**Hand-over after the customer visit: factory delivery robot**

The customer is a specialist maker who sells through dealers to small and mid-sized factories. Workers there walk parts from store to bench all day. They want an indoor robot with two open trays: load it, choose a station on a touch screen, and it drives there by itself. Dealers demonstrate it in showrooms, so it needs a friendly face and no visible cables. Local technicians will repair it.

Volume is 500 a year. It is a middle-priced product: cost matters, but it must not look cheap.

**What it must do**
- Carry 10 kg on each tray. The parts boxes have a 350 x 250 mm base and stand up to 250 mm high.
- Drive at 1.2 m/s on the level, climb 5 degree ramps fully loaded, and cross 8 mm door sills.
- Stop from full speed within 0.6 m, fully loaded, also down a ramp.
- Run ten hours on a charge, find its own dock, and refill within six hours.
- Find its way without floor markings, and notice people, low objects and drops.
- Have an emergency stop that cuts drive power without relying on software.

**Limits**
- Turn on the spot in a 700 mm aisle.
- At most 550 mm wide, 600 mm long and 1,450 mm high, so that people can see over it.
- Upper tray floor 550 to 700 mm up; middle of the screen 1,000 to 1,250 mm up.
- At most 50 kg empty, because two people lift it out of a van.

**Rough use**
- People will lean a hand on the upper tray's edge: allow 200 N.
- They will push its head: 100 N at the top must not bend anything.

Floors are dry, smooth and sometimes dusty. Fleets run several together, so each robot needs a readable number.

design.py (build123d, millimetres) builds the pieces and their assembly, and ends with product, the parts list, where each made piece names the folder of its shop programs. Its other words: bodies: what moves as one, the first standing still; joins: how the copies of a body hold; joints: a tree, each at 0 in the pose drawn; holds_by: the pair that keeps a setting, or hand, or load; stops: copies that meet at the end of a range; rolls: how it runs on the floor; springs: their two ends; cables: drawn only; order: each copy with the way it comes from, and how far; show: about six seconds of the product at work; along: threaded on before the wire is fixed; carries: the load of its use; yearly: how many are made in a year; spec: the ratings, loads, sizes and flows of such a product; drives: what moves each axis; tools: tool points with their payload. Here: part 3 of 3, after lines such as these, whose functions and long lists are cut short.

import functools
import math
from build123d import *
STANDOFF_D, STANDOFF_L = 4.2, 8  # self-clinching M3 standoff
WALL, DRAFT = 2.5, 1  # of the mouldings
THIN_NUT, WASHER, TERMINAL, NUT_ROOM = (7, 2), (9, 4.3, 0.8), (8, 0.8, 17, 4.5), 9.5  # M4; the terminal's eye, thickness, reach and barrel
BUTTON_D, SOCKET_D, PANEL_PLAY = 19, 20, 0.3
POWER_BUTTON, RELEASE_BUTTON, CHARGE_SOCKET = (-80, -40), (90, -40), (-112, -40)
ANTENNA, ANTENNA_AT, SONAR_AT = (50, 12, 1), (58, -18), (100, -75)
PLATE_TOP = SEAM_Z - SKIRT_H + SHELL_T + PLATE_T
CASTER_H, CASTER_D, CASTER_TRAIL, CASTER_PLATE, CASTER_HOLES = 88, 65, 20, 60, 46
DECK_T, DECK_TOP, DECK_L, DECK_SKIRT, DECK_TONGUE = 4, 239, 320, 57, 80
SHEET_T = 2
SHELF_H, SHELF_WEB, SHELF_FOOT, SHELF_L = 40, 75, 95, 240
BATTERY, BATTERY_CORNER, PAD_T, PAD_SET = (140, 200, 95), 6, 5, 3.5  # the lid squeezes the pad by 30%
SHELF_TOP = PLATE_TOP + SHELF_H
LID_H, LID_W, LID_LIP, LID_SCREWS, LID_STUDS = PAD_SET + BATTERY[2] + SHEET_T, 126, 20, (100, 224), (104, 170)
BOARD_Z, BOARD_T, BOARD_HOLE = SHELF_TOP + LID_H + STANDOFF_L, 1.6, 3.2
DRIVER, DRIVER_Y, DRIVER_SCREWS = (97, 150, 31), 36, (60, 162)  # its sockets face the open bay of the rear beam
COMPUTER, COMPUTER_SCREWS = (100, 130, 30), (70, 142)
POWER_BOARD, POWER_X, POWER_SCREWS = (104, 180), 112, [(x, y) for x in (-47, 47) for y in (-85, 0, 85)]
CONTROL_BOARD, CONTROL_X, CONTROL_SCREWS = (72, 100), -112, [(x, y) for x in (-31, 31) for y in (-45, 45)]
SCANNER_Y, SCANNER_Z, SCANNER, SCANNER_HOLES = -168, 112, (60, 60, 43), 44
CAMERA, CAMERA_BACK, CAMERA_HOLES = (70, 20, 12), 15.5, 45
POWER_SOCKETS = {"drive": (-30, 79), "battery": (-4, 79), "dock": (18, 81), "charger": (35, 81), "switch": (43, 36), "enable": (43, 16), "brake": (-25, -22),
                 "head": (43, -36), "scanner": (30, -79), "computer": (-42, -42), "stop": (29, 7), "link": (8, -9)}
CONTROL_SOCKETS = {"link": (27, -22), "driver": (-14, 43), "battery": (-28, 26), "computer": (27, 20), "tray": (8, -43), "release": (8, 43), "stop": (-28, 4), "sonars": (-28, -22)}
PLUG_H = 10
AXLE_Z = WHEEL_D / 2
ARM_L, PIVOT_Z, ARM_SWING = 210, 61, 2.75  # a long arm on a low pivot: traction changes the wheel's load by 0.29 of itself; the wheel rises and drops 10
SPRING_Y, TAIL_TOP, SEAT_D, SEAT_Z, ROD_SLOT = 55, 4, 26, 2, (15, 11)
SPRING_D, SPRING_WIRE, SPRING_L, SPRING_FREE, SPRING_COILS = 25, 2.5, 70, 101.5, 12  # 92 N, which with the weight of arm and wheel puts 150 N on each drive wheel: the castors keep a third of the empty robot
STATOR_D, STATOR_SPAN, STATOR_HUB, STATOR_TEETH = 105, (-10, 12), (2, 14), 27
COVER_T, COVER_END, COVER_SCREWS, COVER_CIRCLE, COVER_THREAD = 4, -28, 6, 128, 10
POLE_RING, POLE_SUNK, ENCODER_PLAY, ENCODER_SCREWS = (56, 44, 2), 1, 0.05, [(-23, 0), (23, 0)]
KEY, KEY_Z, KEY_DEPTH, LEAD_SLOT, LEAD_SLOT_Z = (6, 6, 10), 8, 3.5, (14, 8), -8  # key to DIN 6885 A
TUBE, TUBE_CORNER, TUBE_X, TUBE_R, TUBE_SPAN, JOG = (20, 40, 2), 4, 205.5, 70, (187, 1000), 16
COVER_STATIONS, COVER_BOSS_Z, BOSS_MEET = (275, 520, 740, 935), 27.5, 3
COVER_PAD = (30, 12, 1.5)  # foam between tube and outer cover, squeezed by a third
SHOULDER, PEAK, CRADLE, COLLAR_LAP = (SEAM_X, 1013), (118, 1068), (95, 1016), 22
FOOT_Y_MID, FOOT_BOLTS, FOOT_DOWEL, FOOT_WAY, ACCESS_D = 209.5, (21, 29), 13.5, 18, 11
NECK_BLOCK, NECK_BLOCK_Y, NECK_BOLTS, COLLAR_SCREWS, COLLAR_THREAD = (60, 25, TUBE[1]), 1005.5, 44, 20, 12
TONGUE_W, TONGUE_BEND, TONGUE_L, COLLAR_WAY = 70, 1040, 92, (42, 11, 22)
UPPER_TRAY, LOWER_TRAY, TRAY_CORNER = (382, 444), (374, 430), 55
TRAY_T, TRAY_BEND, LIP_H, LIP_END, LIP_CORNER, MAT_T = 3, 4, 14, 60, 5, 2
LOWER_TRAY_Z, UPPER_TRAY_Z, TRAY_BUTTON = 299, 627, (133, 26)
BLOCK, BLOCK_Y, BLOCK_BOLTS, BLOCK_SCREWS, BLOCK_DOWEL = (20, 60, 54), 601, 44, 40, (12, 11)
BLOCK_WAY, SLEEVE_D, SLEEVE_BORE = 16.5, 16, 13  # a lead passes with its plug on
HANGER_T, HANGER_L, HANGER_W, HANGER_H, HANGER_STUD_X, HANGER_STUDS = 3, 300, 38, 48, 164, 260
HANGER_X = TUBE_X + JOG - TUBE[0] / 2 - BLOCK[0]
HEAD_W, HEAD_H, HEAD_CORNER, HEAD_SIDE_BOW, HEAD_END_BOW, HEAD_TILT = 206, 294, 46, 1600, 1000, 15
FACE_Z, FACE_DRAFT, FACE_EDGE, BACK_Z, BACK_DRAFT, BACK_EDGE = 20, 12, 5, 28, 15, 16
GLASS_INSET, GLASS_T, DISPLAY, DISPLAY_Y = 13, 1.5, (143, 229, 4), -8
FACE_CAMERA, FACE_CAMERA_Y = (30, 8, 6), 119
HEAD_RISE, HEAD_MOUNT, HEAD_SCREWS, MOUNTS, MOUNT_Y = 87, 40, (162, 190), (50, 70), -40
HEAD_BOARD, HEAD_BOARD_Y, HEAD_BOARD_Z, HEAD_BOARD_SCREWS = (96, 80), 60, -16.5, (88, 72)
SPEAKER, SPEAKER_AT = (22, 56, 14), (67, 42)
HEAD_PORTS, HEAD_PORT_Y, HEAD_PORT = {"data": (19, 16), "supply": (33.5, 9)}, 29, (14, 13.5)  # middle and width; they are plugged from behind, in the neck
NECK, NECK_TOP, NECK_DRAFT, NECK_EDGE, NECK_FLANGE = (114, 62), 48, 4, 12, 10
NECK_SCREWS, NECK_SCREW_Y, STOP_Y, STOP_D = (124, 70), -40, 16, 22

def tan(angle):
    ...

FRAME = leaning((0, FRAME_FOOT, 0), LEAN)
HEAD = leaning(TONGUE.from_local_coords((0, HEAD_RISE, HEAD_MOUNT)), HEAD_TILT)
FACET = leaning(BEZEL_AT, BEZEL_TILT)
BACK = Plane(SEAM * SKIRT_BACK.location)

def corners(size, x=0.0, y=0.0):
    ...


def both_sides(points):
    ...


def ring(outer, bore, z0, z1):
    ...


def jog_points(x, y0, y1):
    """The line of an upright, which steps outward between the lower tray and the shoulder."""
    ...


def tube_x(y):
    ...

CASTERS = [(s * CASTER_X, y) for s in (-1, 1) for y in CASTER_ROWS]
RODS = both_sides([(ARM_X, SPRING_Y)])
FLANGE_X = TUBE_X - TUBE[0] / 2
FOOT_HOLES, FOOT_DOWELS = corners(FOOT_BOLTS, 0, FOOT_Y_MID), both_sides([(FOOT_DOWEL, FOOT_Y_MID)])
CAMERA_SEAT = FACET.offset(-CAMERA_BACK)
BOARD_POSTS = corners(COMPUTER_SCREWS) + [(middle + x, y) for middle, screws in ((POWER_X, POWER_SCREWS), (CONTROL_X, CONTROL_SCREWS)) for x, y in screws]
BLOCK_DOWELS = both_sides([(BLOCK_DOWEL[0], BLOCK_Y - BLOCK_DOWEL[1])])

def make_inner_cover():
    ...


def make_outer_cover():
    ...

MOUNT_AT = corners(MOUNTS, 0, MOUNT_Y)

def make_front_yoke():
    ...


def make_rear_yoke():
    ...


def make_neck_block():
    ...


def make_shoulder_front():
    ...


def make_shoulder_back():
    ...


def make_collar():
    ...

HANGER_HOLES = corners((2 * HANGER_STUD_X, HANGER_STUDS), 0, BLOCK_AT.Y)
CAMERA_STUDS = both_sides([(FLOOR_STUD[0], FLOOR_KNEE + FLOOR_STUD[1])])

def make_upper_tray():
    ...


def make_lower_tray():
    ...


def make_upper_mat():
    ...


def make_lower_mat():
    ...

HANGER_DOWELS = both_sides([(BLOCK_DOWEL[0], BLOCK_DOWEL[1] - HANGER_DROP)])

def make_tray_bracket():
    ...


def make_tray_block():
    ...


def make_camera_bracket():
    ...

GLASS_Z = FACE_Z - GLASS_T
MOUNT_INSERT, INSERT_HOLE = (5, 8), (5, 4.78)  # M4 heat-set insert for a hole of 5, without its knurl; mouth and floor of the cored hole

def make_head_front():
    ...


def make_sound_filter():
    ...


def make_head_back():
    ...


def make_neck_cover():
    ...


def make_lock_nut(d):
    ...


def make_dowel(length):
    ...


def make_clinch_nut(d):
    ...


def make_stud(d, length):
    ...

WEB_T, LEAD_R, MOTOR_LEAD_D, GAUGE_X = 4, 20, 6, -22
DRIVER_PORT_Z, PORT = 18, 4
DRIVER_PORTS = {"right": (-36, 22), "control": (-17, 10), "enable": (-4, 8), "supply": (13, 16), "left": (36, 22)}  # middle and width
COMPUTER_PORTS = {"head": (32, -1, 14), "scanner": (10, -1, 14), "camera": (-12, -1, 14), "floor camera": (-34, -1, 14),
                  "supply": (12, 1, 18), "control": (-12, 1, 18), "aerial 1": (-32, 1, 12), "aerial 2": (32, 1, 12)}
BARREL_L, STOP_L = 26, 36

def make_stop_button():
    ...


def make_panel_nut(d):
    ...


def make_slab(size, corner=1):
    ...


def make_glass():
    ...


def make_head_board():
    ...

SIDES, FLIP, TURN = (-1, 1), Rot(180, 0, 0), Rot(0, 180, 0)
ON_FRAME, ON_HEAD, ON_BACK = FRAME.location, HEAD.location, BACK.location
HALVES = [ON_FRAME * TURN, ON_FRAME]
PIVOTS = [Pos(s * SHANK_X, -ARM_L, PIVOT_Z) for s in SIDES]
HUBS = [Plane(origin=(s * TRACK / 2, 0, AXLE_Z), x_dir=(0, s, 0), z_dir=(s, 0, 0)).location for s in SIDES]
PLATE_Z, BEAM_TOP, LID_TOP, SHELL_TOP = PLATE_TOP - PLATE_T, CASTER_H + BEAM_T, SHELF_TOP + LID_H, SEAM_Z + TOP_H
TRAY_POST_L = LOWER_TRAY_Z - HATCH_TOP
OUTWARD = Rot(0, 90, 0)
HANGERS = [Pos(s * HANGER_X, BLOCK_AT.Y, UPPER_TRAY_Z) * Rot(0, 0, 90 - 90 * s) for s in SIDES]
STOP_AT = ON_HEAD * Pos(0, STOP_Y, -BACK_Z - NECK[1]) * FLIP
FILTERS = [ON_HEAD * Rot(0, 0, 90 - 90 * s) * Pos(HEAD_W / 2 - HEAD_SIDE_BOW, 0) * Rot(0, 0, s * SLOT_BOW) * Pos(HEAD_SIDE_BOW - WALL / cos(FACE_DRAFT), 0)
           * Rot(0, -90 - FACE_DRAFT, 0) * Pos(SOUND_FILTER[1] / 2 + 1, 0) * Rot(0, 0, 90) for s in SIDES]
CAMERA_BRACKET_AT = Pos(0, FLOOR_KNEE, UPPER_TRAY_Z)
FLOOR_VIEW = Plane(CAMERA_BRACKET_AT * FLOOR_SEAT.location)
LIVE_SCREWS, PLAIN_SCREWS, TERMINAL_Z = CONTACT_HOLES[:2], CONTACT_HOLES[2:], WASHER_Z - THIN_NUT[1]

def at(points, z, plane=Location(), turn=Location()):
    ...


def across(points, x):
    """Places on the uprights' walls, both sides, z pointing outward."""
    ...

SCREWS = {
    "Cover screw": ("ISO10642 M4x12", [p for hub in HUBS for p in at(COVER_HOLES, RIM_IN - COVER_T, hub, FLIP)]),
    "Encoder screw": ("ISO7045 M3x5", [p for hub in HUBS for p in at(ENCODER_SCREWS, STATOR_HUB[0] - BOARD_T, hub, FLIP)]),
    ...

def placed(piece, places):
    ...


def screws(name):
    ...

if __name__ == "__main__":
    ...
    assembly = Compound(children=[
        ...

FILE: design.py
        *placed(make_slab(COVER_PAD), [half * Pos(tube_x(y) + TUBE[0] / 2, y, 0) * OUTWARD for half in HALVES for y in COVER_STATIONS[1:]]),  # Cover pad
        *placed(make_inner_cover(), HALVES),  # Inner cover
        *placed(make_outer_cover(), HALVES),  # Outer cover
        ON_FRAME * make_front_yoke(),  # Front yoke-1
        ON_FRAME * make_rear_yoke(),  # Rear yoke-1
        ON_FRAME * Pos(0, NECK_BLOCK_Y) * make_neck_block(),  # Neck block-1
        ON_FRAME * make_shoulder_front(),  # Shoulder front-1
        ON_FRAME * TURN * make_shoulder_back(),  # Shoulder back-1
        ON_FRAME * make_collar(),  # Collar-1
        *placed(make_tray_block(), at(both_sides([(HANGER_X + BLOCK[0] / 2, BLOCK_Y)]), 0, ON_FRAME)),  # Tray block
        *placed(make_dowel(BLOCK[0] + 4), across(BLOCK_DOWELS, HANGER_X) + [h * Pos(BLOCK[0], *p) * Rot(0, -90, 0) for h in HANGERS for p in HANGER_DOWELS]),  # Block dowel
        *placed(ring(SLEEVE_D, SLEEVE_BORE, 0, HANGER_T + BLOCK[0] + TUBE[2]), across([(0, BLOCK_Y)], HANGER_X - HANGER_T)),  # Cable sleeve
        *placed(make_tray_bracket(), HANGERS),  # Tray bracket
        Pos(0, 0, UPPER_TRAY_Z) * make_upper_tray(),  # Upper tray-1
        Pos(0, 0, UPPER_TRAY_Z + TRAY_T) * make_upper_mat(),  # Upper mat-1
        Pos(0, 0, LOWER_TRAY_Z) * make_lower_tray(),  # Lower tray-1
        Pos(0, 0, LOWER_TRAY_Z + TRAY_T) * make_lower_mat(),  # Lower mat-1
        *placed(make_stud(5, 15), at(HANGER_HOLES, UPPER_TRAY_Z + TRAY_T, turn=FLIP)),  # Tray stud
        *placed(make_lock_nut(5), at(HANGER_HOLES, UPPER_TRAY_Z - HANGER_T, turn=FLIP)),  # Tray nut
        CAMERA_BRACKET_AT * make_camera_bracket(),  # Camera bracket-1
        *placed(make_stud(4, 12), at(CAMERA_STUDS, UPPER_TRAY_Z + TRAY_T, turn=FLIP)),  # Camera stud
        *placed(make_lock_nut(4), at(CAMERA_STUDS, UPPER_TRAY_Z - SHEET_T, turn=FLIP)),  # Camera nut
        ON_HEAD * make_head_front(),  # Head front-1
        *placed(make_sound_filter(), FILTERS),  # Sound filter
        ON_HEAD * make_head_back(),  # Head back-1
        ON_HEAD * make_neck_cover(),  # Neck cover-1
        ON_HEAD * Pos(0, 0, GLASS_Z) * make_glass(),  # Face glass-1
        ON_HEAD * Pos(0, DISPLAY_Y, GLASS_Z - DISPLAY[2]) * make_slab(DISPLAY),  # Display-1
        ON_HEAD * Pos(0, FACE_CAMERA_Y, GLASS_Z - FACE_CAMERA[2]) * make_slab(FACE_CAMERA),  # Face camera-1
        ON_HEAD * Pos(0, HEAD_BOARD_Y, HEAD_BOARD_Z) * make_head_board(),  # Head board-1
        *placed(make_slab(SPEAKER, 4), at(both_sides([SPEAKER_AT]), WALL - BACK_Z, ON_HEAD)),  # Speaker
        *placed(ring(MOUNT_INSERT[0], 4, -MOUNT_INSERT[1], 0), at(MOUNT_AT, -HEAD_MOUNT, ON_HEAD, FLIP)),  # Neck insert
        STOP_AT * make_stop_button(),  # Stop button-1
        STOP_AT * Pos(0, 0, -WALL) * make_panel_nut(STOP_D),  # Stop button nut-1
        *placed(make_clinch_nut(6), [p * FLIP for p in across(FOOT_HOLES, FLANGE_X - DECK_T)]),  # Foot nut
        *placed(make_clinch_nut(4), at(corners(LID_SCREWS), SHELF_TOP - SHEET_T, turn=FLIP)),  # Shelf nut
        *placed(make_stud(4, 10), at(corners(LID_STUDS), LID_TOP - SHEET_T)),  # Lid stud
        *placed(make_lock_nut(4), at(corners(LID_STUDS), LID_TOP + SHEET_T)),  # Board tray nut
        *placed(ring(STANDOFF_D, 3, 0, STANDOFF_L), at(BOARD_POSTS, LID_TOP)),  # Board standoff
        *screws("Cover screw"),  # Cover screw
        *screws("Encoder screw"),  # Encoder screw
        *screws("Clamp screw"),  # Clamp screw
        *screws("Rod screw"),  # Rod screw
        *screws("Caster screw"),  # Caster screw
        *screws("Post screw"),  # Post screw
        *screws("Front beam screw"),  # Front beam screw
        *screws("Rear beam screw"),  # Rear beam screw
        *screws("Stay screw"),  # Stay screw
        *screws("Shell post screw"),  # Shell post screw
        *screws("Driver screw"),  # Driver screw
        *screws("Shelf screw"),  # Shelf screw
        *screws("Lid screw"),  # Lid screw
        *screws("Board screw"),  # Board screw
        *screws("Scanner screw"),  # Scanner screw
        *screws("Camera screw"),  # Camera screw
        *screws("Floor camera screw"),  # Floor camera screw
        *screws("Skirt screw"),  # Skirt screw
        *screws("Contact screw"),  # Contact screw
        *screws("Foot screw"),  # Foot screw
        *screws("Block screw"),  # Block screw
        *screws("Hanger screw"),  # Hanger screw
        *screws("Yoke screw"),  # Yoke screw
        *screws("Upright cover screw"),  # Upright cover screw
        *screws("Shoulder front screw"),  # Shoulder front screw
        *screws("Shoulder back screw"),  # Shoulder back screw
        *screws("Collar screw"),  # Collar screw
        *screws("Neck screw"),  # Neck screw
        *screws("Head screw"),  # Head screw
        *screws("Head board screw"),  # Head board screw
        *screws("Neck cover screw"),  # Neck cover screw
        *screws("Lower tray screw"),  # Lower tray screw
    ])


def copies(name, *numbers):
    """The named copies of a piece; without numbers, all of that kind of screw."""
    return [f"{name}-{k}" for k in numbers or range(1, len(SCREWS[name][1]) + 1)]


def share(name, count, k):
    """The k-th set of count copies."""
    return copies(name, *range((k - 1) * count + 1, k * count + 1))


def made(material, finish, **more):
    return {"material": material, "finish": finish, **more}


def bought(name, finish, grams, **more):
    return {"bought": name, "finish": finish, "grams": grams, **more}


def thread(male, d, pitch, x, y, z0, z1):
    return {"male": male, "d": d, "pitch": pitch, "from": [x, y, z0], "to": [x, y, z1]}


def put(names, way=None, travel=30, **more):
    step = {"put": [names] if isinstance(names, str) else names, **more}
    return step if way is None else {**step, "from": list(way), "travel": travel}


def group(name, *steps):
    return {"group": name, "steps": list(steps)}


def lead(d, finish, points, bodies=()):
    """A cable along the points, with bends of three diameters; bodies names those that carry its first points."""
    points, r, stops = [Vector(p) for p in points], 3.05 * d, []
    for before, p, after in zip(points, points[1:], points[2:]):
        a, b = (p - before).normalized(), (after - p).normalized()
        reach = r * tan(a.get_angle(b) / 2)
        stops += [(p - a * reach, a), (p + b * reach, b)]
    stops = [(points[0], (points[1] - points[0]).normalized()), *stops, (points[-1], (points[-1] - points[-2]).normalized())]
    return {"d": d, "finish": finish, "through": [[bodies[k] if k < len(bodies) else "chassis", [round(v, 2) for v in p], [round(v, 4) for v in way]] for k, (p, way) in enumerate(stops)]}


def socket(board_x, sockets, name, z):
    """From a plug on a board straight up to the height z."""
    x, y = sockets[name]
    return [(board_x + x, y, BOARD_Z + BOARD_T + PLUG_H), (board_x + x, y, z)]


def from_power(name, z, *rest):
    return along(socket(POWER_X, POWER_SOCKETS, name, z), *rest)


def from_control(name, z, *rest):
    return along(socket(CONTROL_X, CONTROL_SOCKETS, name, z), *rest)


def from_computer(name, *rest):
    x, way, z = COMPUTER_PORTS[name]
    return along([(x, way * (COMPUTER[1] / 2 - PORT), BOARD_Z + z)], *rest)


def along(points, *rest):
    """Carries the points on; None keeps a coordinate of the point before."""
    points = list(points)
    for p in rest:
        points.append(tuple(old if new is None else new for old, new in zip(points[-1], p)))
    return points


def local(plane, *points):
    return [tuple(plane.from_local_coords(p)) for p in points]


CABLE_X, CABLE_RUN, NECK_LANE, BOARD_SIDE = TUBE_X + 4.5, CRADLE[1] - 3.5, COLLAR_WAY[0] + 1, HEAD_BOARD_Z + 4


def up_the_frame(side, z, lane):
    """From the lane beside the deck's flange, up an upright and along the yoke to the collar."""
    line = [(lane, FOOT_Y_MID), *jog_points(CABLE_X, FOOT_Y_MID, CABLE_RUN), (COLLAR_WAY[0] + 2, CABLE_RUN)]
    return local(FRAME, *[(side * x, y, z) for x, y in line])


def to_tray(side, z, lane):
    """From the lane beside the deck's flange, up an upright and out through the tray block."""
    line = [(lane, FOOT_Y_MID), *jog_points(CABLE_X, FOOT_Y_MID, BLOCK_Y - 60)[:3], (CABLE_X + JOG, BLOCK_Y - 60)]
    return local(FRAME, *[(side * x, y, z) for x, y in line], *[(side * x, y, 0) for x, y in ((CABLE_X + JOG, BLOCK_Y - 30), (CABLE_X + JOG, BLOCK_Y), (HANGER_X - 20, BLOCK_Y))])


def into_head(name, y, z):
    x = HEAD_PORTS[name][0]
    return local(HEAD, (NECK_LANE, y, z), (x, HEAD_PORT_Y, z), (x, HEAD_PORT_Y, HEAD_BOARD_Z - HEAD_PORT[1]))


def to_stop_button(x, z):
    end = STOP_L - BACK_Z - NECK[1]
    return local(HEAD, (-NECK_LANE, STOP_Y + x, z), (-28, STOP_Y + x, z), (-28, STOP_Y + x, end + 12), (-2, STOP_Y + x, end + 12), (-2, STOP_Y + x, end))


def down_behind(y, z):
    return [(None, y, None), (None, None, z)]


def to_driver(name, beside=0):
    """Across the rear beam's bay, down, and forward into the driver's socket."""
    return [(DRIVER_PORTS[name][0] + beside, None, None), (None, None, PLATE_TOP + DRIVER_PORT_Z), (None, DRIVER_Y + DRIVER[1] / 2 - PORT, None)]


def to_battery(x, y):
    return [*down_behind(y, SHELF_TOP + PAD_SET + BATTERY[2] / 2), (x, None, None), (None, BATTERY[1] / 2 - PORT, None)]


def to_terminal(at):
    """Across to a ring terminal, and down into its barrel."""
    x, y, z = at[0], at[1] + TERMINAL[2], TERMINAL_Z - TERMINAL[3] / 2
    start, *rest = local(BACK, (x, y + 10, z - 30), (x, y + 10, z), (x, y, z))
    return [*down_behind(*start[1:]), start, *rest]


def to_back(at, z):
    """Square into a part on the back wall, whose terminals lie z inside it."""
    return local(BACK, (*at, -z - 22), (*at, -z))


def above(points, z):
    return (*points[0][:2], z)


def motor_lead(k, side):
    hub, x = Plane(HUBS[k - 1]), SHELF_WEB + 12
    inside = local(hub, (0, LEAD_R, STATOR_HUB[0] - BOARD_T - 3), (0, 0, LEAD_SLOT_Z - 4))
    outside = along([(side * x, 0, AXLE_Z), (side * x, SHELF_L / 2, BEAM_TOP + 10)], (None, 168, None), *to_driver(NAMES[k], side * 4))
    return lead(MOTOR_LEAD_D, "black rubber", inside + outside, [f"{NAMES[k]} arm"] * 5)


NAMES, ARM_NAMES = {1: "right", 2: "left"}, {1: "Swing arm-1", 2: "Left swing arm-1"}
X, Y, Z = Vector(1, 0, 0), Vector(0, 1, 0), Vector(0, 0, 1)
FORWARD, UPWARD, FACE, REAR = FRAME.z_dir, FRAME.y_dir, HEAD.z_dir, BACK.z_dir
STEEL, ALUMINIUM, SOFT_ALUMINIUM = "mild steel S235", "aluminium 6061-T6", "aluminium 5052-H32"
DARK, WHITE, ORANGE, RED = "#4b4745 plastic", "#eeeae8 plastic", "#f0a010 plastic", "#e8454d rubber"
MOTOR = "frameless outer-rotor motor 120 x 24, 24 V 150 W, 5 N m, 30 poles, with Hall sensors"
CASTER = "twin-wheel swivel castor 65 mm, plate 60 x 60, 60 kg"
SCANNER_PORT = (SCANNER_Y + SCANNER[1] / 2 - PORT, SCANNER_Z + 18)
HEAD_SUPPLY, HEAD_DATA = up_the_frame(1, -5, 178), up_the_frame(1, 0, 177)
STOP_LOOP, STOP_SENSE = up_the_frame(-1, -1, 178), up_the_frame(-1, -5, 178)


def arm_steps(k, out):
    """Each bearing is pressed into its seat by its outer ring; the axle then slides in."""
    name = NAMES[k]
    bearing = lambda n: copies("Bearing inner ring", n) + copies("Bearing outer ring", n)
    return [
        group(f"{name} rim", put(f"Hub shell-{k}"), put(bearing(2 * k), -out, 50), put(f"Magnet ring-{k}", -out, 40), put(f"Tyre-{k}", out, 60)),
        group(f"{name} cover", put(f"Hub cover-{k}"), put(bearing(2 * k - 1), out, 15), put(f"Encoder ring-{k}", out, 10)),
        group(f"{name} hub motor", put(f"Axle-{k}"), put(f"Stator key-{k}", -Z, 10), put(f"Stator-{k}", out, 45), put(f"Encoder board-{k}", -out, 85),
              put(share("Encoder screw", 2, k), -out, 20), put(f"Lead grommet-{k}", Z, 8), put(f"@{name} rim", out, 55), put(f"@{name} cover", -out, 65),
              put(share("Cover screw", COVER_SCREWS, k), -out, 15), put(f"Axle bush-{k}", -out, 15)),
        group(f"{name} arm", put(ARM_NAMES[k]), put(f"Pivot bush-{2 * k - 1}", -X, 14), put(f"Pivot bush-{2 * k}", X, 14), put(f"@{name} hub motor", -Z, 110),
              put(f"Axle clamp-{k}", -Z, 20), put(share("Clamp screw", 4, k), -Z, 25))]


def beam_steps(k):
    """The posts and castors of the front (1) or the rear (2) beam."""
    ends = (k, k + 2)
    casters = [step for n in ends for step in (put([f"Caster {part}-{n}" for part in ("mount", "fork", "wheel")], -Z, 90), put(share("Caster screw", 4, n), -Z, 10))]
    return [put(copies("Post", *ends), Z, 10), put(copies("Post screw", *ends), -Z, 20), *casters]


def upright_steps(k, out):
    """The leads are drawn through with their plugs on; sleeves and plug then go in beside them."""
    return [group(f"block {k}", put(f"Tray block-{k}"), put(share("Block dowel", 2, k), out, 26), put(share("Block dowel", 2, k + 2), -out, 26), put(f"Cable sleeve-{k}", -out, 30)),
            group(f"upright {k}", put(f"Upright-{k}"), put(share("Cover pad", 3, k), out, 10), put(f"Inner cover-{k}", -out, 40), put(f"@block {k}", -out, 30), put(share("Block screw", 2, k), out, 30)),
            put(f"@upright {k}", path=[list(out * 6), [0, 0, 10], list(out * 50)]), put(share("Foot screw", 4, k), out, 35), put(f"Foot bush-{k}", -out, 10),
            put(share("Yoke sleeve", 2, k), FORWARD, 45), put(f"Tube plug-{k}", UPWARD, 10)]

MADE = {
    "Bottom plate": made(STEEL, "zinc steel"), "Caster beam": made(STEEL, "zinc steel"), "Post": made(ALUMINIUM, "aluminium"), "Deck": made(STEEL, "zinc steel"),
    "Battery shelf": made(STEEL, "zinc steel"), "Battery pad": made("foam", "black foam"), "Battery lid": made(STEEL, "zinc steel"), "Board tray": made(STEEL, "zinc steel"),
    "Scanner bracket": made(STEEL, "zinc steel"), "Power board": made("FR4", "green"), "Control board": made("FR4", "green"),
    "Pivot beam": made(STEEL, "zinc steel"), "Swing arm": made(ALUMINIUM, "aluminium"), "Axle clamp": made(STEEL, "zinc steel"),
    "Pivot pin": made("steel C45", "blackened steel"), "Spring rod": made("free-cutting steel 11SMnPb30", "zinc steel"), "Spring cap": made(ALUMINIUM, "aluminium"),
    "Spring": made("spring steel", "blackened steel"), "Bump stop": made("rubber NR", "black rubber"), "Droop stop": made("rubber NR", "black rubber"),
    "Axle": made("steel C45", "blackened steel"), "Hub shell": made(ALUMINIUM, "aluminium"), "Hub cover": made(ALUMINIUM, "aluminium"), "Tyre": made("rubber NR", "black rubber"),
    "Skirt": made("ABS", "#6a6867 plastic"), "Top shell": made("ABS", "#5a5958 plastic"), "Camera bezel": made("ABS", "#858281 plastic"), "Number plate": made("ABS", WHITE),
    "Contact block": made("acetal (POM)", "black plastic"), "Contact bar": made("brass C260", "nickel"),
    "Upright": made(STEEL, "zinc steel"), "Front yoke": made(STEEL, "zinc steel"), "Rear yoke": made(STEEL, "zinc steel"), "Neck block": made(ALUMINIUM, "aluminium"),
    "Inner cover": made("ABS", DARK), "Outer cover": made("ABS", WHITE), "Shoulder front": made("ABS", DARK), "Shoulder back": made("ABS", DARK), "Collar": made("ABS", WHITE),
    "Tray block": made(ALUMINIUM, "black anodised aluminium"), "Tray bracket": made(STEEL, "dark grey paint"),
    "Upper tray": made(SOFT_ALUMINIUM, "dark grey paint"), "Lower tray": made(SOFT_ALUMINIUM, "dark grey paint"), "Upper mat": made("rubber NBR", RED), "Lower mat": made("rubber NBR", RED),
    "Head front": made("ABS", ORANGE), "Head back": made("ABS", ORANGE), "Neck cover": made("ABS", ORANGE), "Sound filter": made("foam", "black foam"),
    "Hatch cover": made(SOFT_ALUMINIUM, "dark grey paint"), "Shell post": made("free-cutting steel 11SMnPb30", "zinc steel"), "Skirt stay": made(STEEL, "zinc steel"), "Tube plug": made("rubber EPDM", "black rubber"),
    "Left swing arm": made(ALUMINIUM, "aluminium"), "Camera bracket": made(STEEL, "dark grey paint"),
}
BUTTON_THREAD = [thread(True, BUTTON_D, 1, 0, 0, 0, -16)]
BOUGHT = {
    "Battery": bought("LiFePO4 battery pack 25.6 V 18 Ah with protection board, thermistor, RS-485 fuel gauge and XT60 socket", "#2a5db0 plastic", 4200),
    "Navigation computer": bought("fanless navigation computer 12 V 12 W with Wi-Fi, 4G and IMU", "black anodised aluminium", 520),
    "Motor driver": bought("two-channel hub servo driver 24 V, 15 A a channel, RS-485, 24 V enable input", "black anodised aluminium", 450),
    "Laser scanner": bought("2D lidar 270 degrees 25 m, 12 V 2 W, Ethernet", "black plastic", 170, threads=[thread(False, 3, 0.5, x, y, 0, 6) for x, y in corners((SCANNER_HOLES, SCANNER_HOLES))]),
    "Depth camera": bought("depth camera 0.3 to 3 m, USB 5 V 2 W", "black plastic", 40, threads=[thread(False, 3, 0.5, s * CAMERA_HOLES / 2, 0, 0, 7) for s in SIDES]),
    "Caster mount": bought(CASTER, "zinc steel", 190), "Caster fork": bought(CASTER, "zinc steel", 150), "Caster wheel": bought(CASTER, "grey rubber", 130),
    "Stator": bought(MOTOR, "copper", 1150, threads=[thread(False, 3, 0.5, x, y, STATOR_HUB[0], STATOR_HUB[0] + WEB_T) for x, y in ENCODER_SCREWS]),
    "Magnet ring": bought(MOTOR, "steel", 450),
    "Encoder board": bought("magnetic encoder read head board 5 V, 1024 pulses", "green plastic", 12), "Encoder ring": bought("encoder pole ring 56 x 44 x 2", "black plastic", 8),
    "Bearing inner ring": {"bought": "BEARING 6003"}, "Bearing outer ring": {"bought": "BEARING 6003"},
    "Stator key": bought("parallel key DIN 6885 A 6 x 6 x 10", "steel", 3), "Pivot bush": bought("flanged plain bush 14 x 16 x 12", "bronze", 5, material="sintered bronze"),
    "Lead grommet": bought("oval grommet 14 x 8", "black rubber", 0.3, material="rubber CR"), "Cable sleeve": bought("cable sleeve 16 x 13 x 25", "black rubber", 2, material="rubber CR"),
    "Axle bush": bought("cable bush 10 x 6 x 10", "black rubber", 1, material="rubber CR"), "Foot bush": bought("cable bush 18 x 15 x 6", "black rubber", 1, material="rubber CR"),
    "Ring terminal": bought("crimp ring terminal M4 for 1.5 mm2", "nickel", 1, material="copper"), "Cover pad": bought("self-adhesive foam tape 30 x 12 x 1.5", "black foam", 0.1, material="foam"),
    "Yoke sleeve": bought("steel spacer 8 x 5.3 x 39.5", "zinc steel", 9),
    "Power switch": bought("latching push switch 19 mm, 36 V 5 A", "stainless steel", 20, threads=BUTTON_THREAD),
    "Release button": bought("push button 19 mm, 36 V 2 A", "stainless steel", 20, threads=BUTTON_THREAD),
    "Tray button": bought("push button 19 mm with 25 mm bezel, 36 V 2 A", "stainless steel", 22, threads=BUTTON_THREAD),
    "Button nut": bought("panel nut M19 x 1", "nickel", 4, threads=[thread(False, BUTTON_D, 1, 0, 0, 0, -3)]),
    "Sonar": bought("ultrasonic range sensor 19 mm, 0.03 to 2 m, 5 V 0.1 W", "black plastic", 12, threads=BUTTON_THREAD),
    "Sonar nut": bought("panel nut M19 x 1", "nickel", 4, threads=[thread(False, BUTTON_D, 1, 0, 0, 0, -3)]),
    "Charge socket": bought("charging socket GX20, 3 pins, 10 A", "nickel", 24, threads=[thread(True, SOCKET_D, 1, 0, 0, 0, -16)]),
    "Socket nut": bought("panel nut M20 x 1", "nickel", 4, threads=[thread(False, SOCKET_D, 1, 0, 0, 0, -3)]),
    "Stop button": bought("emergency stop button 22 mm, twist release, 2 NC, 24 V 2 A", "red plastic", 45, threads=[thread(True, STOP_D, 1, 0, 0, 0, -16)]),
    "Stop button nut": bought("panel nut M22 x 1", "black plastic", 2, threads=[thread(False, STOP_D, 1, 0, 0, 0, -3)]),
    "Antenna": bought("self-adhesive antenna 50 x 12, Wi-Fi and 4G", "black plastic", 2),
    "Tray post": bought("hex standoff M4 x 35, male-female", "blackened steel", 15, threads=[thread(True, 4, 0.7, 0, 0, 0, -10), thread(False, 4, 0.7, 0, 0, TRAY_POST_L, TRAY_POST_L - 10)]),
    "Face glass": bought("toughened cover glass 180 x 268 x 1.5 with touch film", "black glass", 170, material="glass"),
    "Display": bought("LCD module 10.1 inch 800 x 1280, 3 W", "steel", 210), "Face camera": bought("camera module 2 MP, USB 5 V 0.5 W", "black plastic", 3),
    "Head board": bought("Android board 12 V 5 W, 2 GB, 16 GB, with audio amplifier", "green plastic", 80), "Speaker": bought("box speaker 8 ohm 3 W", "black plastic", 22),
    **{name: {"bought": standard} for name, standard in {
        "Pivot clip": "DIN6799 12", "Rod nut": "ISO7040 M8", "Contact nut": "ISO10511 M4", "Board tray nut": "ISO10511 M4", "Tray nut": "ISO7040 M5", "Tray stud": "STUD M5x15",
        "Contact thin nut": "ISO4035 M4", "Contact washer": "ISO7089 M4", "Foot dowel": "ISO2338 4x8", "Block dowel": "ISO2338 4x24", "Camera stud": "STUD M4x12", "Camera nut": "ISO10511 M4",
        "Lid stud": "STUD M4x10", "Foot nut": "CLINCH M6", "Shelf nut": "CLINCH M4", "Board standoff": "STANDOFF M3x8", "Neck insert": "INSERT M4x8"}.items()},
    **{name: {"bought": standard} for name, (standard, _) in SCREWS.items()},
}
FOUR, THROUGH_HATCH = (1, 2, 3, 4), [[0, 0, 240], [0, -500, 0]]

product = {
    "name": "Factory delivery robot with two trays",
    "yearly": 500,
    "pieces": {**{name: {"folder": name.lower().replace(" ", "_"), **piece} for name, piece in MADE.items()}, **BOUGHT},
    "bodies": {
        "chassis": ["Bottom plate-1"],
        **{f"{name} arm": [ARM_NAMES[k]] + [f"{piece}-{k}" for piece in ("Axle clamp", "Axle", "Stator key", "Lead grommet", "Axle bush", "Stator", "Encoder board")]
           + share("Pivot bush", 2, k) + share("Clamp screw", 4, k) + share("Encoder screw", 2, k) + share("Bearing inner ring", 2, k) for k, name in NAMES.items()},
        **{f"{name} wheel": [f"{piece}-{k}" for piece in ("Hub shell", "Hub cover", "Magnet ring", "Encoder ring", "Tyre")]
           + share("Cover screw", COVER_SCREWS, k) + share("Bearing outer ring", 2, k) for k, name in NAMES.items()},
        **{f"caster fork {k}": [f"Caster fork-{k}"] for k in FOUR},
        **{f"caster wheel {k}": [f"Caster wheel-{k}"] for k in FOUR},
    },
    "joins": [
        *[[f"{a}-{k}", f"{b}-{k}", how] for k in NAMES for a, b, how in (
            ("Stator", "Axle", "press"), ("Lead grommet", "Axle", "glue"), ("Magnet ring", "Hub shell", "glue"), ("Tyre", "Hub shell", "glue"),
            ("Encoder ring", "Hub cover", "glue"), ("Bump stop", "Spring rod", "press"), ("Droop stop", "Spring rod", "press"), ("Cable sleeve", "Tray block", "glue"),
            ("Axle bush", "Axle", "press"), ("Foot bush", "Upright", "press"), ("Tube plug", "Upright", "press"))],
        *[[pad, f"Upright-{k}", "glue"] for k in NAMES for pad in share("Cover pad", 3, k)],
        *[[f"Pivot clip-{k}", "Pivot pin-1", "snap"] for k in NAMES],
        *[[bush, ARM_NAMES[k], "press"] for k in NAMES for bush in share("Pivot bush", 2, k)],
        *[[dowel, f"Tray block-{k}", "press"] for k in NAMES for dowel in share("Block dowel", 2, k) + share("Block dowel", 2, k + 2)],
        *[[dowel, "Deck-1", "press"] for dowel in share("Foot dowel", 4, 1)],
        *[[f"Bearing outer ring-{2 * k - n}", f"{host}-{k}", "press"] for k in NAMES for n, host in enumerate(("Hub shell", "Hub cover"))],
        # Nuts, studs and standoffs are clinched into their sheets, and the knurled neck inserts are melted in
        *[[copy, f"{host}-1", "press"] for name, count, host in (("Foot nut", 8, "Deck"), ("Shelf nut", 4, "Battery shelf"), ("Lid stud", 4, "Battery lid"), ("Camera stud", 2, "Upper tray"),
                                                                 ("Board standoff", len(BOARD_POSTS), "Board tray"), ("Tray stud", 4, "Upper tray"), ("Neck insert", 4, "Head back")) for copy in share(name, count, 1)],
        *[[a, b, "glue"] for a, b in (
            ("Battery pad-1", "Battery shelf-1"), ("Camera bezel-1", "Top shell-1"), ("Number plate-1", "Top shell-1"), ("Antenna-1", "Skirt-1"), ("Antenna-2", "Skirt-1"),
            ("Upper mat-1", "Upper tray-1"), ("Face glass-1", "Head front-1"), ("Display-1", "Face glass-1"), ("Face camera-1", "Face glass-1"), ("Speaker-1", "Head back-1"), ("Speaker-2", "Head back-1"),
            ("Sound filter-1", "Head front-1"), ("Sound filter-2", "Head front-1"))],
        ["Lower mat-1", "Lower tray-1", "rests"],
    ],
    "joints": [
        # The floor holds each arm level against its spring
        *[{"name": f"{name} suspension", "type": "hinge", "on": "chassis", "moves": f"{name} arm", "at": list(PIVOTS[k - 1].position), "axis": [1, 0, 0],
           "range": [-ARM_SWING, ARM_SWING], "holds_by": "load"} for k, name in NAMES.items()],
        *[{"name": f"{name} drive", "type": "hinge", "on": f"{name} arm", "moves": f"{name} wheel", "at": list(HUBS[k - 1].position), "axis": [1, 0, 0]} for k, name in NAMES.items()],
        *[{"name": f"swivel {k}", "type": "hinge", "on": "chassis", "moves": f"caster fork {k}", "at": [x, y, CASTER_H - 11], "axis": [0, 0, 1]} for k, (x, y) in enumerate(CASTERS, 1)],
        *[{"name": f"caster {k}", "type": "hinge", "on": f"caster fork {k}", "moves": f"caster wheel {k}", "at": [x, y + CASTER_TRAIL, CASTER_D / 2], "axis": [1, 0, 0]} for k, (x, y) in enumerate(CASTERS, 1)],
    ],
    "stops": [{"joint": f"{name} suspension", "at": way * ARM_SWING, "between": [ARM_NAMES[k], f"{stop}-{k}"]} for k, name in NAMES.items() for way, stop in ((1, "Bump stop"), (-1, "Droop stop"))],
    "springs": [{"copy": f"Spring-{k}", "from": [f"{NAMES[k]} arm", [x, y, AXLE_Z + SEAT_Z]], "to": ["chassis", [x, y, AXLE_Z + SEAT_Z + SPRING_L]]} for k, (x, y) in enumerate(RODS, 1)],
    "drives": [{"joint": f"{name} drive", "by": [f"Stator-{k}", f"Magnet ring-{k}"], "rated": 5, "peak": 12, "speed": 834, "brake": False} for k, name in NAMES.items()],
    "rolls": {"along": [0, -1, 0], "wheels": [*[[f"{name} drive", f"Tyre-{k}"] for k, name in NAMES.items()], *[[f"caster {k}", f"Caster wheel-{k}"] for k in FOUR]]},
    "tools": [{"on": f"{name} tray-1", "at": [0, 0, z + TRAY_T + MAT_T], "payload_kg": 10} for name, z in (("Upper", UPPER_TRAY_Z), ("Lower", LOWER_TRAY_Z))],
    "carries": [{"on": ["Upper tray-1"], "newtons": 100}, {"on": ["Lower tray-1"], "newtons": 100}],
    # Rails, all from the 25.6 V 18 Ah pack through the power board's 25 A fuse:
    #   drive   25.6 V, 12 A (18 A peak): 30 A relays K1 and K2 in series to the motor driver, and from it one lead to each motor (3 phases of 13 A peak, Hall sensors, encoder).
    #           K1 charges the driver through 22 ohm, and K2 then bridges the resistor. The control board reads the rail, and so finds a stuck contact.
    #   12 V    2.5 A from U1, behind the power switch and a 3 A fuse: navigation computer, laser scanner, head board
    #   5 V     0.1 A from U2: control board and both sonars, through the link cable; the two depth cameras take 5 V from the computer's USB
    #   charge  29.2 V, 8 A from the contact bars or the socket, each through a diode and with a bleeder, so that the bars are dead off the dock
    # The stop button's first contact feeds the driver's enable input and the coils of K1 to K4; its second tells the control board. When it opens, the drives are cut at once,
    # and K3 and K4 drop and short each motor's phases through the brake leads, which needs no supply. They do the same at switch-off, when the pack trips,
    # when the watchdog resets the controller, and while the charger's plug bridges the socket's third pin. Shorted, the loaded robot creeps at about 0.1 m/s on 5 degrees.
    # Release button, tray button and sonars go to the control board, the control board to the driver and the pack's fuel gauge (RS-485) and to the computer.
    # Scanner and head board reach the computer by Ethernet; display, face camera and speakers hang on the head board. There are no friction brakes and no fans.
    "cables": [
        lead(6, "red rubber", from_power("battery", 224, *to_battery(0, 138))),
        lead(3, "grey rubber", from_control("battery", 224, *to_battery(GAUGE_X, 134))),
        lead(6, "red rubber", from_power("drive", 224, *down_behind(156, 114), *to_driver("supply"))),
        lead(3, "yellow rubber", from_power("enable", 226, *down_behind(146, 122), *to_driver("enable"))),
        *[motor_lead(k, side) for k, side in zip(NAMES, SIDES)],
        *[lead(4, "orange rubber", from_power("brake", 231 - 2 * k, *down_behind(190 - 5 * k, 100), *to_driver(NAMES[k], -4 * side))) for k, side in zip(NAMES, SIDES)],
        *[lead(3, colour, from_power("dock", z, *to_terminal(at))) for colour, z, at in zip(("black rubber", "red rubber"), (216, 220), LIVE_SCREWS)],
        lead(4, "black rubber", from_power("charger", 220, (None, 140, None), above(to_back(CHARGE_SOCKET, BARREL_L), 220), *to_back(CHARGE_SOCKET, BARREL_L))),
        lead(3, "black rubber", from_power("switch", 228, (None, 150, None), above(to_back(POWER_BUTTON, BARREL_L), 228), *to_back(POWER_BUTTON, BARREL_L))),
        lead(4, "black rubber", from_power("computer", 222, (56, 84, None), *from_computer("supply", (None, 84, None))[::-1])),
        lead(3, "black rubber", from_power("scanner", 218, (None, -112, None), (None, None, 152), (-10, None, None), (None, None, SCANNER_PORT[1]), (None, SCANNER_PORT[0], None))),
        lead(4, "grey rubber", from_power("link", 226, *from_control("link", 226)[::-1])),
        lead(4, "black rubber", from_power("head", 231, above(HEAD_SUPPLY, 231), *HEAD_SUPPLY, *into_head("supply", -40, -65))),
        lead(4, "blue rubber", from_computer("head", (None, -89, None), (177, None, None), *HEAD_DATA, *into_head("data", -50, -58))),
        lead(3, "yellow rubber", from_power("stop", 232, above(STOP_LOOP, 232), *STOP_LOOP, *to_stop_button(-3, -64))),
        lead(3, "yellow rubber", from_control("stop", 226, above(STOP_SENSE, 226), *STOP_SENSE, *to_stop_button(3, -69))),
        lead(4, "blue rubber", from_computer("scanner", (None, -120, None), (None, None, SCANNER_PORT[1]), (None, SCANNER_PORT[0], None))),
        lead(4, "black rubber", from_computer("camera", (None, -150, None), (58, None, None), *local(CAMERA_SEAT, (58, 0, CAMERA[2] / 2), (CAMERA[0] / 2, 0, CAMERA[2] / 2)))),
        lead(4, "black rubber", from_computer("floor camera", (None, -82, None), (-177, None, None), *to_tray(-1, 4, 177), *local(FLOOR_VIEW, (-70, 0, CAMERA[2] / 2), (-CAMERA[0] / 2, 0, CAMERA[2] / 2)))),
        lead(3, "grey rubber", from_control("driver", 220, *down_behind(150, 112), *to_driver("control"))),
        *[lead(3, "grey rubber", from_control("sonars", 229, above(to_back(at, BARREL_L), 229), *to_back(at, BARREL_L))) for at in both_sides([SONAR_AT])],
        lead(3, "grey rubber", from_control("computer", 216, (None, 84, None), *from_computer("control", (None, 84, None))[::-1])),
        lead(3, "black rubber", from_control("release", 216, above(to_back(RELEASE_BUTTON, BARREL_L), 216), *to_back(RELEASE_BUTTON, BARREL_L))),
        lead(3, "black rubber", from_control("tray", 213, (None, -92, None), (181, None, None), *to_tray(1, 5, 181), (*TRAY_BUTTON, UPPER_TRAY_Z - 40), (*TRAY_BUTTON, UPPER_TRAY_Z + TRAY_T - BARREL_L))),
        *[lead(1.5, "grey rubber", from_computer(f"aerial {k}", above(to_back((-s * ANTENNA_AT[0], ANTENNA_AT[1]), 4), BOARD_Z + 12), *to_back((-s * ANTENNA_AT[0], ANTENNA_AT[1]), 4))) for k, s in zip(NAMES, SIDES)],
        lead(0.5, "white plastic", local(HEAD, (-14, 100, BOARD_SIDE), (-14, 110, BOARD_SIDE), (-14, 110, 4), (-14, 90, 4), (-14, 90, GLASS_Z - DISPLAY[2]))),
        lead(2, "black rubber", local(HEAD, (10, 100, BOARD_SIDE), (10, FACE_CAMERA_Y, BOARD_SIDE), (10, FACE_CAMERA_Y, GLASS_Z - FACE_CAMERA[2]))),
        *[lead(2, "red rubber", local(HEAD, (s * HEAD_BOARD[0] / 2, HEAD_BOARD_Y, BOARD_SIDE - 0.5), (s * (SPEAKER_AT[0] - SPEAKER[0] / 2), HEAD_BOARD_Y, BOARD_SIDE - 0.5))) for s in SIDES],
    ],
    "order": [
        put("Bottom plate-1"),
        put(share("Spring rod", 2, 1), Z, 20), put(copies("Rod screw"), -Z, 15), put(share("Droop stop", 2, 1), Z, 135),
        put(share("Skirt stay", 2, 1), Z, 30), put(copies("Stay screw"), Z, 12),
        *arm_steps(1, -X), *arm_steps(2, X),
        group("front beam", put("Pivot beam-1"), put("@right arm", -Z, 70), put("@left arm", -Z, 70), put("Pivot pin-1", X, 230), put(share("Pivot clip", 2, 1), -Y, 25), *beam_steps(1)),
        group("rear beam", put("Caster beam-1"), *beam_steps(2)),
        put("@front beam", Z, 180), put("@rear beam", Z, 100),
        put(share("Bump stop", 2, 1), Z, 80), put(share("Spring", 2, 1), Z, 95), put(share("Spring cap", 2, 1), Z, 75), put(share("Rod nut", 2, 1), Z, 18),
        group("scanner", put("Scanner bracket-1"), put("Laser scanner-1", Z, 10), put(copies("Scanner screw"), -Z, 10)),
        put("@scanner", Z, 60), put(copies("Front beam screw") + copies("Rear beam screw"), Z, 15),
        # The driver is plugged, and the skirt raised, while the base is open and light.
        put("Motor driver-1", Z, 60), put(copies("Driver screw"), Z, 30),
        *[group(f"bar {k}", put(f"Contact bar-{k}"), put(copies("Contact screw", 3 - k, 5 - k), REAR, 25), put(copies("Contact thin nut", 3 - k, 5 - k), -REAR, 22)) for k in (1, 2)],
        group("skirt", put("Skirt-1"), put(share("Antenna", 2, 1), -REAR, 10), put("Contact block-1", REAR, 10), put("@bar 1", REAR, 25), put("@bar 2", REAR, 25),
              put(share("Contact washer", 4, 1), -REAR, 14), put(copies("Contact thin nut", 5, 6), -REAR, 14), put(share("Ring terminal", 2, 1), -REAR, 12), put(share("Contact nut", 4, 1), -REAR, 12),
              put(["Power switch-1", "Release button-1", "Charge socket-1", "Sonar-1", "Sonar-2"], REAR, 30), put(copies("Button nut", 1, 2) + copies("Sonar nut", 1, 2) + ["Socket nut-1"], -REAR, 26)),
        put("@skirt", -Z, 190), put(copies("Skirt screw"), -Z, 12),
        group("deck", put("Deck-1"), put(share("Foot nut", 4, 1), X, 10), put(share("Foot nut", 4, 2), -X, 10), put(share("Foot dowel", 2, 1), -X, 10), put(share("Foot dowel", 2, 2), X, 10),
              put("Depth camera-1", FACET.z_dir, 10), put(copies("Camera screw"), -FACET.z_dir, 10),
              put(share("Shell post", 4, 1), Z, 10), put(copies("Shell post screw"), -Z, 15)),
        put("@deck", Z, 70), put(share("Post screw", 4, 2), Z, 20),
        group("top", put("Top shell-1"), put("Camera bezel-1", FACET.z_dir, 25), put("Number plate-1", -Y, 10)),
        put("@top", Z, 90),
        *upright_steps(1, -X), *upright_steps(2, X),
        group("yoke", put("Front yoke-1"), put("Shoulder front-1", FORWARD, 40), put(copies("Shoulder front screw"), -FORWARD, 15)),
        put("@yoke", FORWARD, 60), put("Neck block-1", -FORWARD, 45), put("Rear yoke-1", -FORWARD, 30), put(copies("Yoke screw"), -FORWARD, 55),
        put("Shoulder back-1", -FORWARD, 45), put(copies("Shoulder back screw"), -FORWARD, 25),
        put("Outer cover-1", -X, 100), put("Outer cover-2", X, 100), put(share("Upright cover screw", 8, 1), X, 25), put(share("Upright cover screw", 8, 2), -X, 25),
        put("Collar-1", UPWARD, 130), put(copies("Collar screw"), UPWARD, 20),
        group("face", put("Face glass-1"), put(["Display-1", "Face camera-1"], -FACE, 10)),
        group("head front", put("Head front-1"), put("Sound filter-1", X, 8), put("Sound filter-2", -X, 8), put("@face", FACE, 15)),
        group("head", put("Head back-1"), put(share("Neck insert", 4, 1), -FACE, 12), put(["Head board-1", "Speaker-1", "Speaker-2"], FACE, 30), put(copies("Head board screw"), FACE, 10),
              put("@head front", FACE, 20), put(copies("Head screw"), -FACE, 45)),
        put("@head", FACE, 40), put(copies("Neck screw"), -FACE, 15),
        group("neck", put("Neck cover-1"), put("Stop button-1", -FACE, 40), put("Stop button nut-1", FACE, 65)),
        put("@neck", path=[list(-FORWARD * 80)]), put(copies("Neck cover screw"), -FACE, 12),
        # Battery and boards go in last, through the hatch, and come out that way for service.
        group("shelf", put("Battery shelf-1"), put(share("Shelf nut", 4, 1), -Z, 10), put("Battery pad-1", Z, 10)),
        put("@shelf", path=THROUGH_HATCH), put(copies("Shelf screw"), Z, 240), put("Battery-1", path=THROUGH_HATCH),
        group("lid", put("Battery lid-1"), put(share("Lid stud", 4, 1), -Z, 15)),
        put("@lid", path=THROUGH_HATCH), put(copies("Lid screw"), Z, 200),
        group("boards", put("Board tray-1"), put(share("Board standoff", len(BOARD_POSTS), 1), -Z, 12), put(["Navigation computer-1", "Power board-1", "Control board-1"], Z, 10), put(copies("Board screw"), Z, 10)),
        put("@boards", path=THROUGH_HATCH), put(share("Board tray nut", 4, 1), Z, 100),
        put("Hatch cover-1", path=[[0, 0, 10], [0, -500, 0]]), put(share("Tray post", 4, 1), Z, 15),
        put("Lower tray-1", path=[[0, 0, 10], [0, -500, 0]]), put(copies("Lower tray screw"), Z, 15), put("Lower mat-1", path=[[0, 0, 20], [0, -500, 0]]),
        put("Tray bracket-1", X, 20), put("Tray bracket-2", -X, 20), put(share("Hanger screw", 2, 1), X, 15), put(share("Hanger screw", 2, 2), -X, 15),
        group("floor camera", put("Camera bracket-1"), put("Depth camera-2", FLOOR_VIEW.z_dir, 10), put(copies("Floor camera screw"), -FLOOR_VIEW.z_dir, 10)),
        group("upper tray", put("Upper tray-1"), put(share("Tray stud", 4, 1) + share("Camera stud", 2, 1), Z, 20), put("Tray button-1", Z, 30), put("Button nut-3", -Z, 26), put("Upper mat-1", Z, 20),
              put("@floor camera", -Z, 15), put(share("Camera nut", 2, 1), -Z, 12)),
        put("@upper tray", path=[[0, 0, 30], [0, -500, 0]]), put(share("Tray nut", 4, 1), -Z, 12),
    ],
    "show": [
        {"move": {"roll": 500}, "seconds": 2},
        {"move": {"left suspension": 2.4, "right suspension": 2.4}, "seconds": 0.4},
        {"move": {"left suspension": 0, "right suspension": 0}, "seconds": 0.4},
        {"light": True, "seconds": 0.6},
        {"move": {f"swivel {k}": 180 for k in FOUR}, "seconds": 0.8},
        {"move": {"roll": 0}, "seconds": 2},
    ],
    "spec": {"size": [None, None, 1290], "grams": 45000, "volts": 25.6, "watts": 45, "run_hours": 10,
             "loads": [{"on": "Head back-1", "newtons": 100, "way": [0, 1, 0], "at": list(HEAD.from_local_coords((0, HEAD_H / 2, -1)))},  # for the strength of neck and frame: about 90 N here tips the loaded robot
                       {"on": "Upper tray-1", "newtons": 200, "way": [0, 0, -1], "at": [0, 20 - UPPER_TRAY[1] / 2, UPPER_TRAY_Z + TRAY_T]},  # a hand leans on the edge
                       *[{"joint": f"{name} drive", "newton_metres": 12} for name in NAMES.values()]]},
}
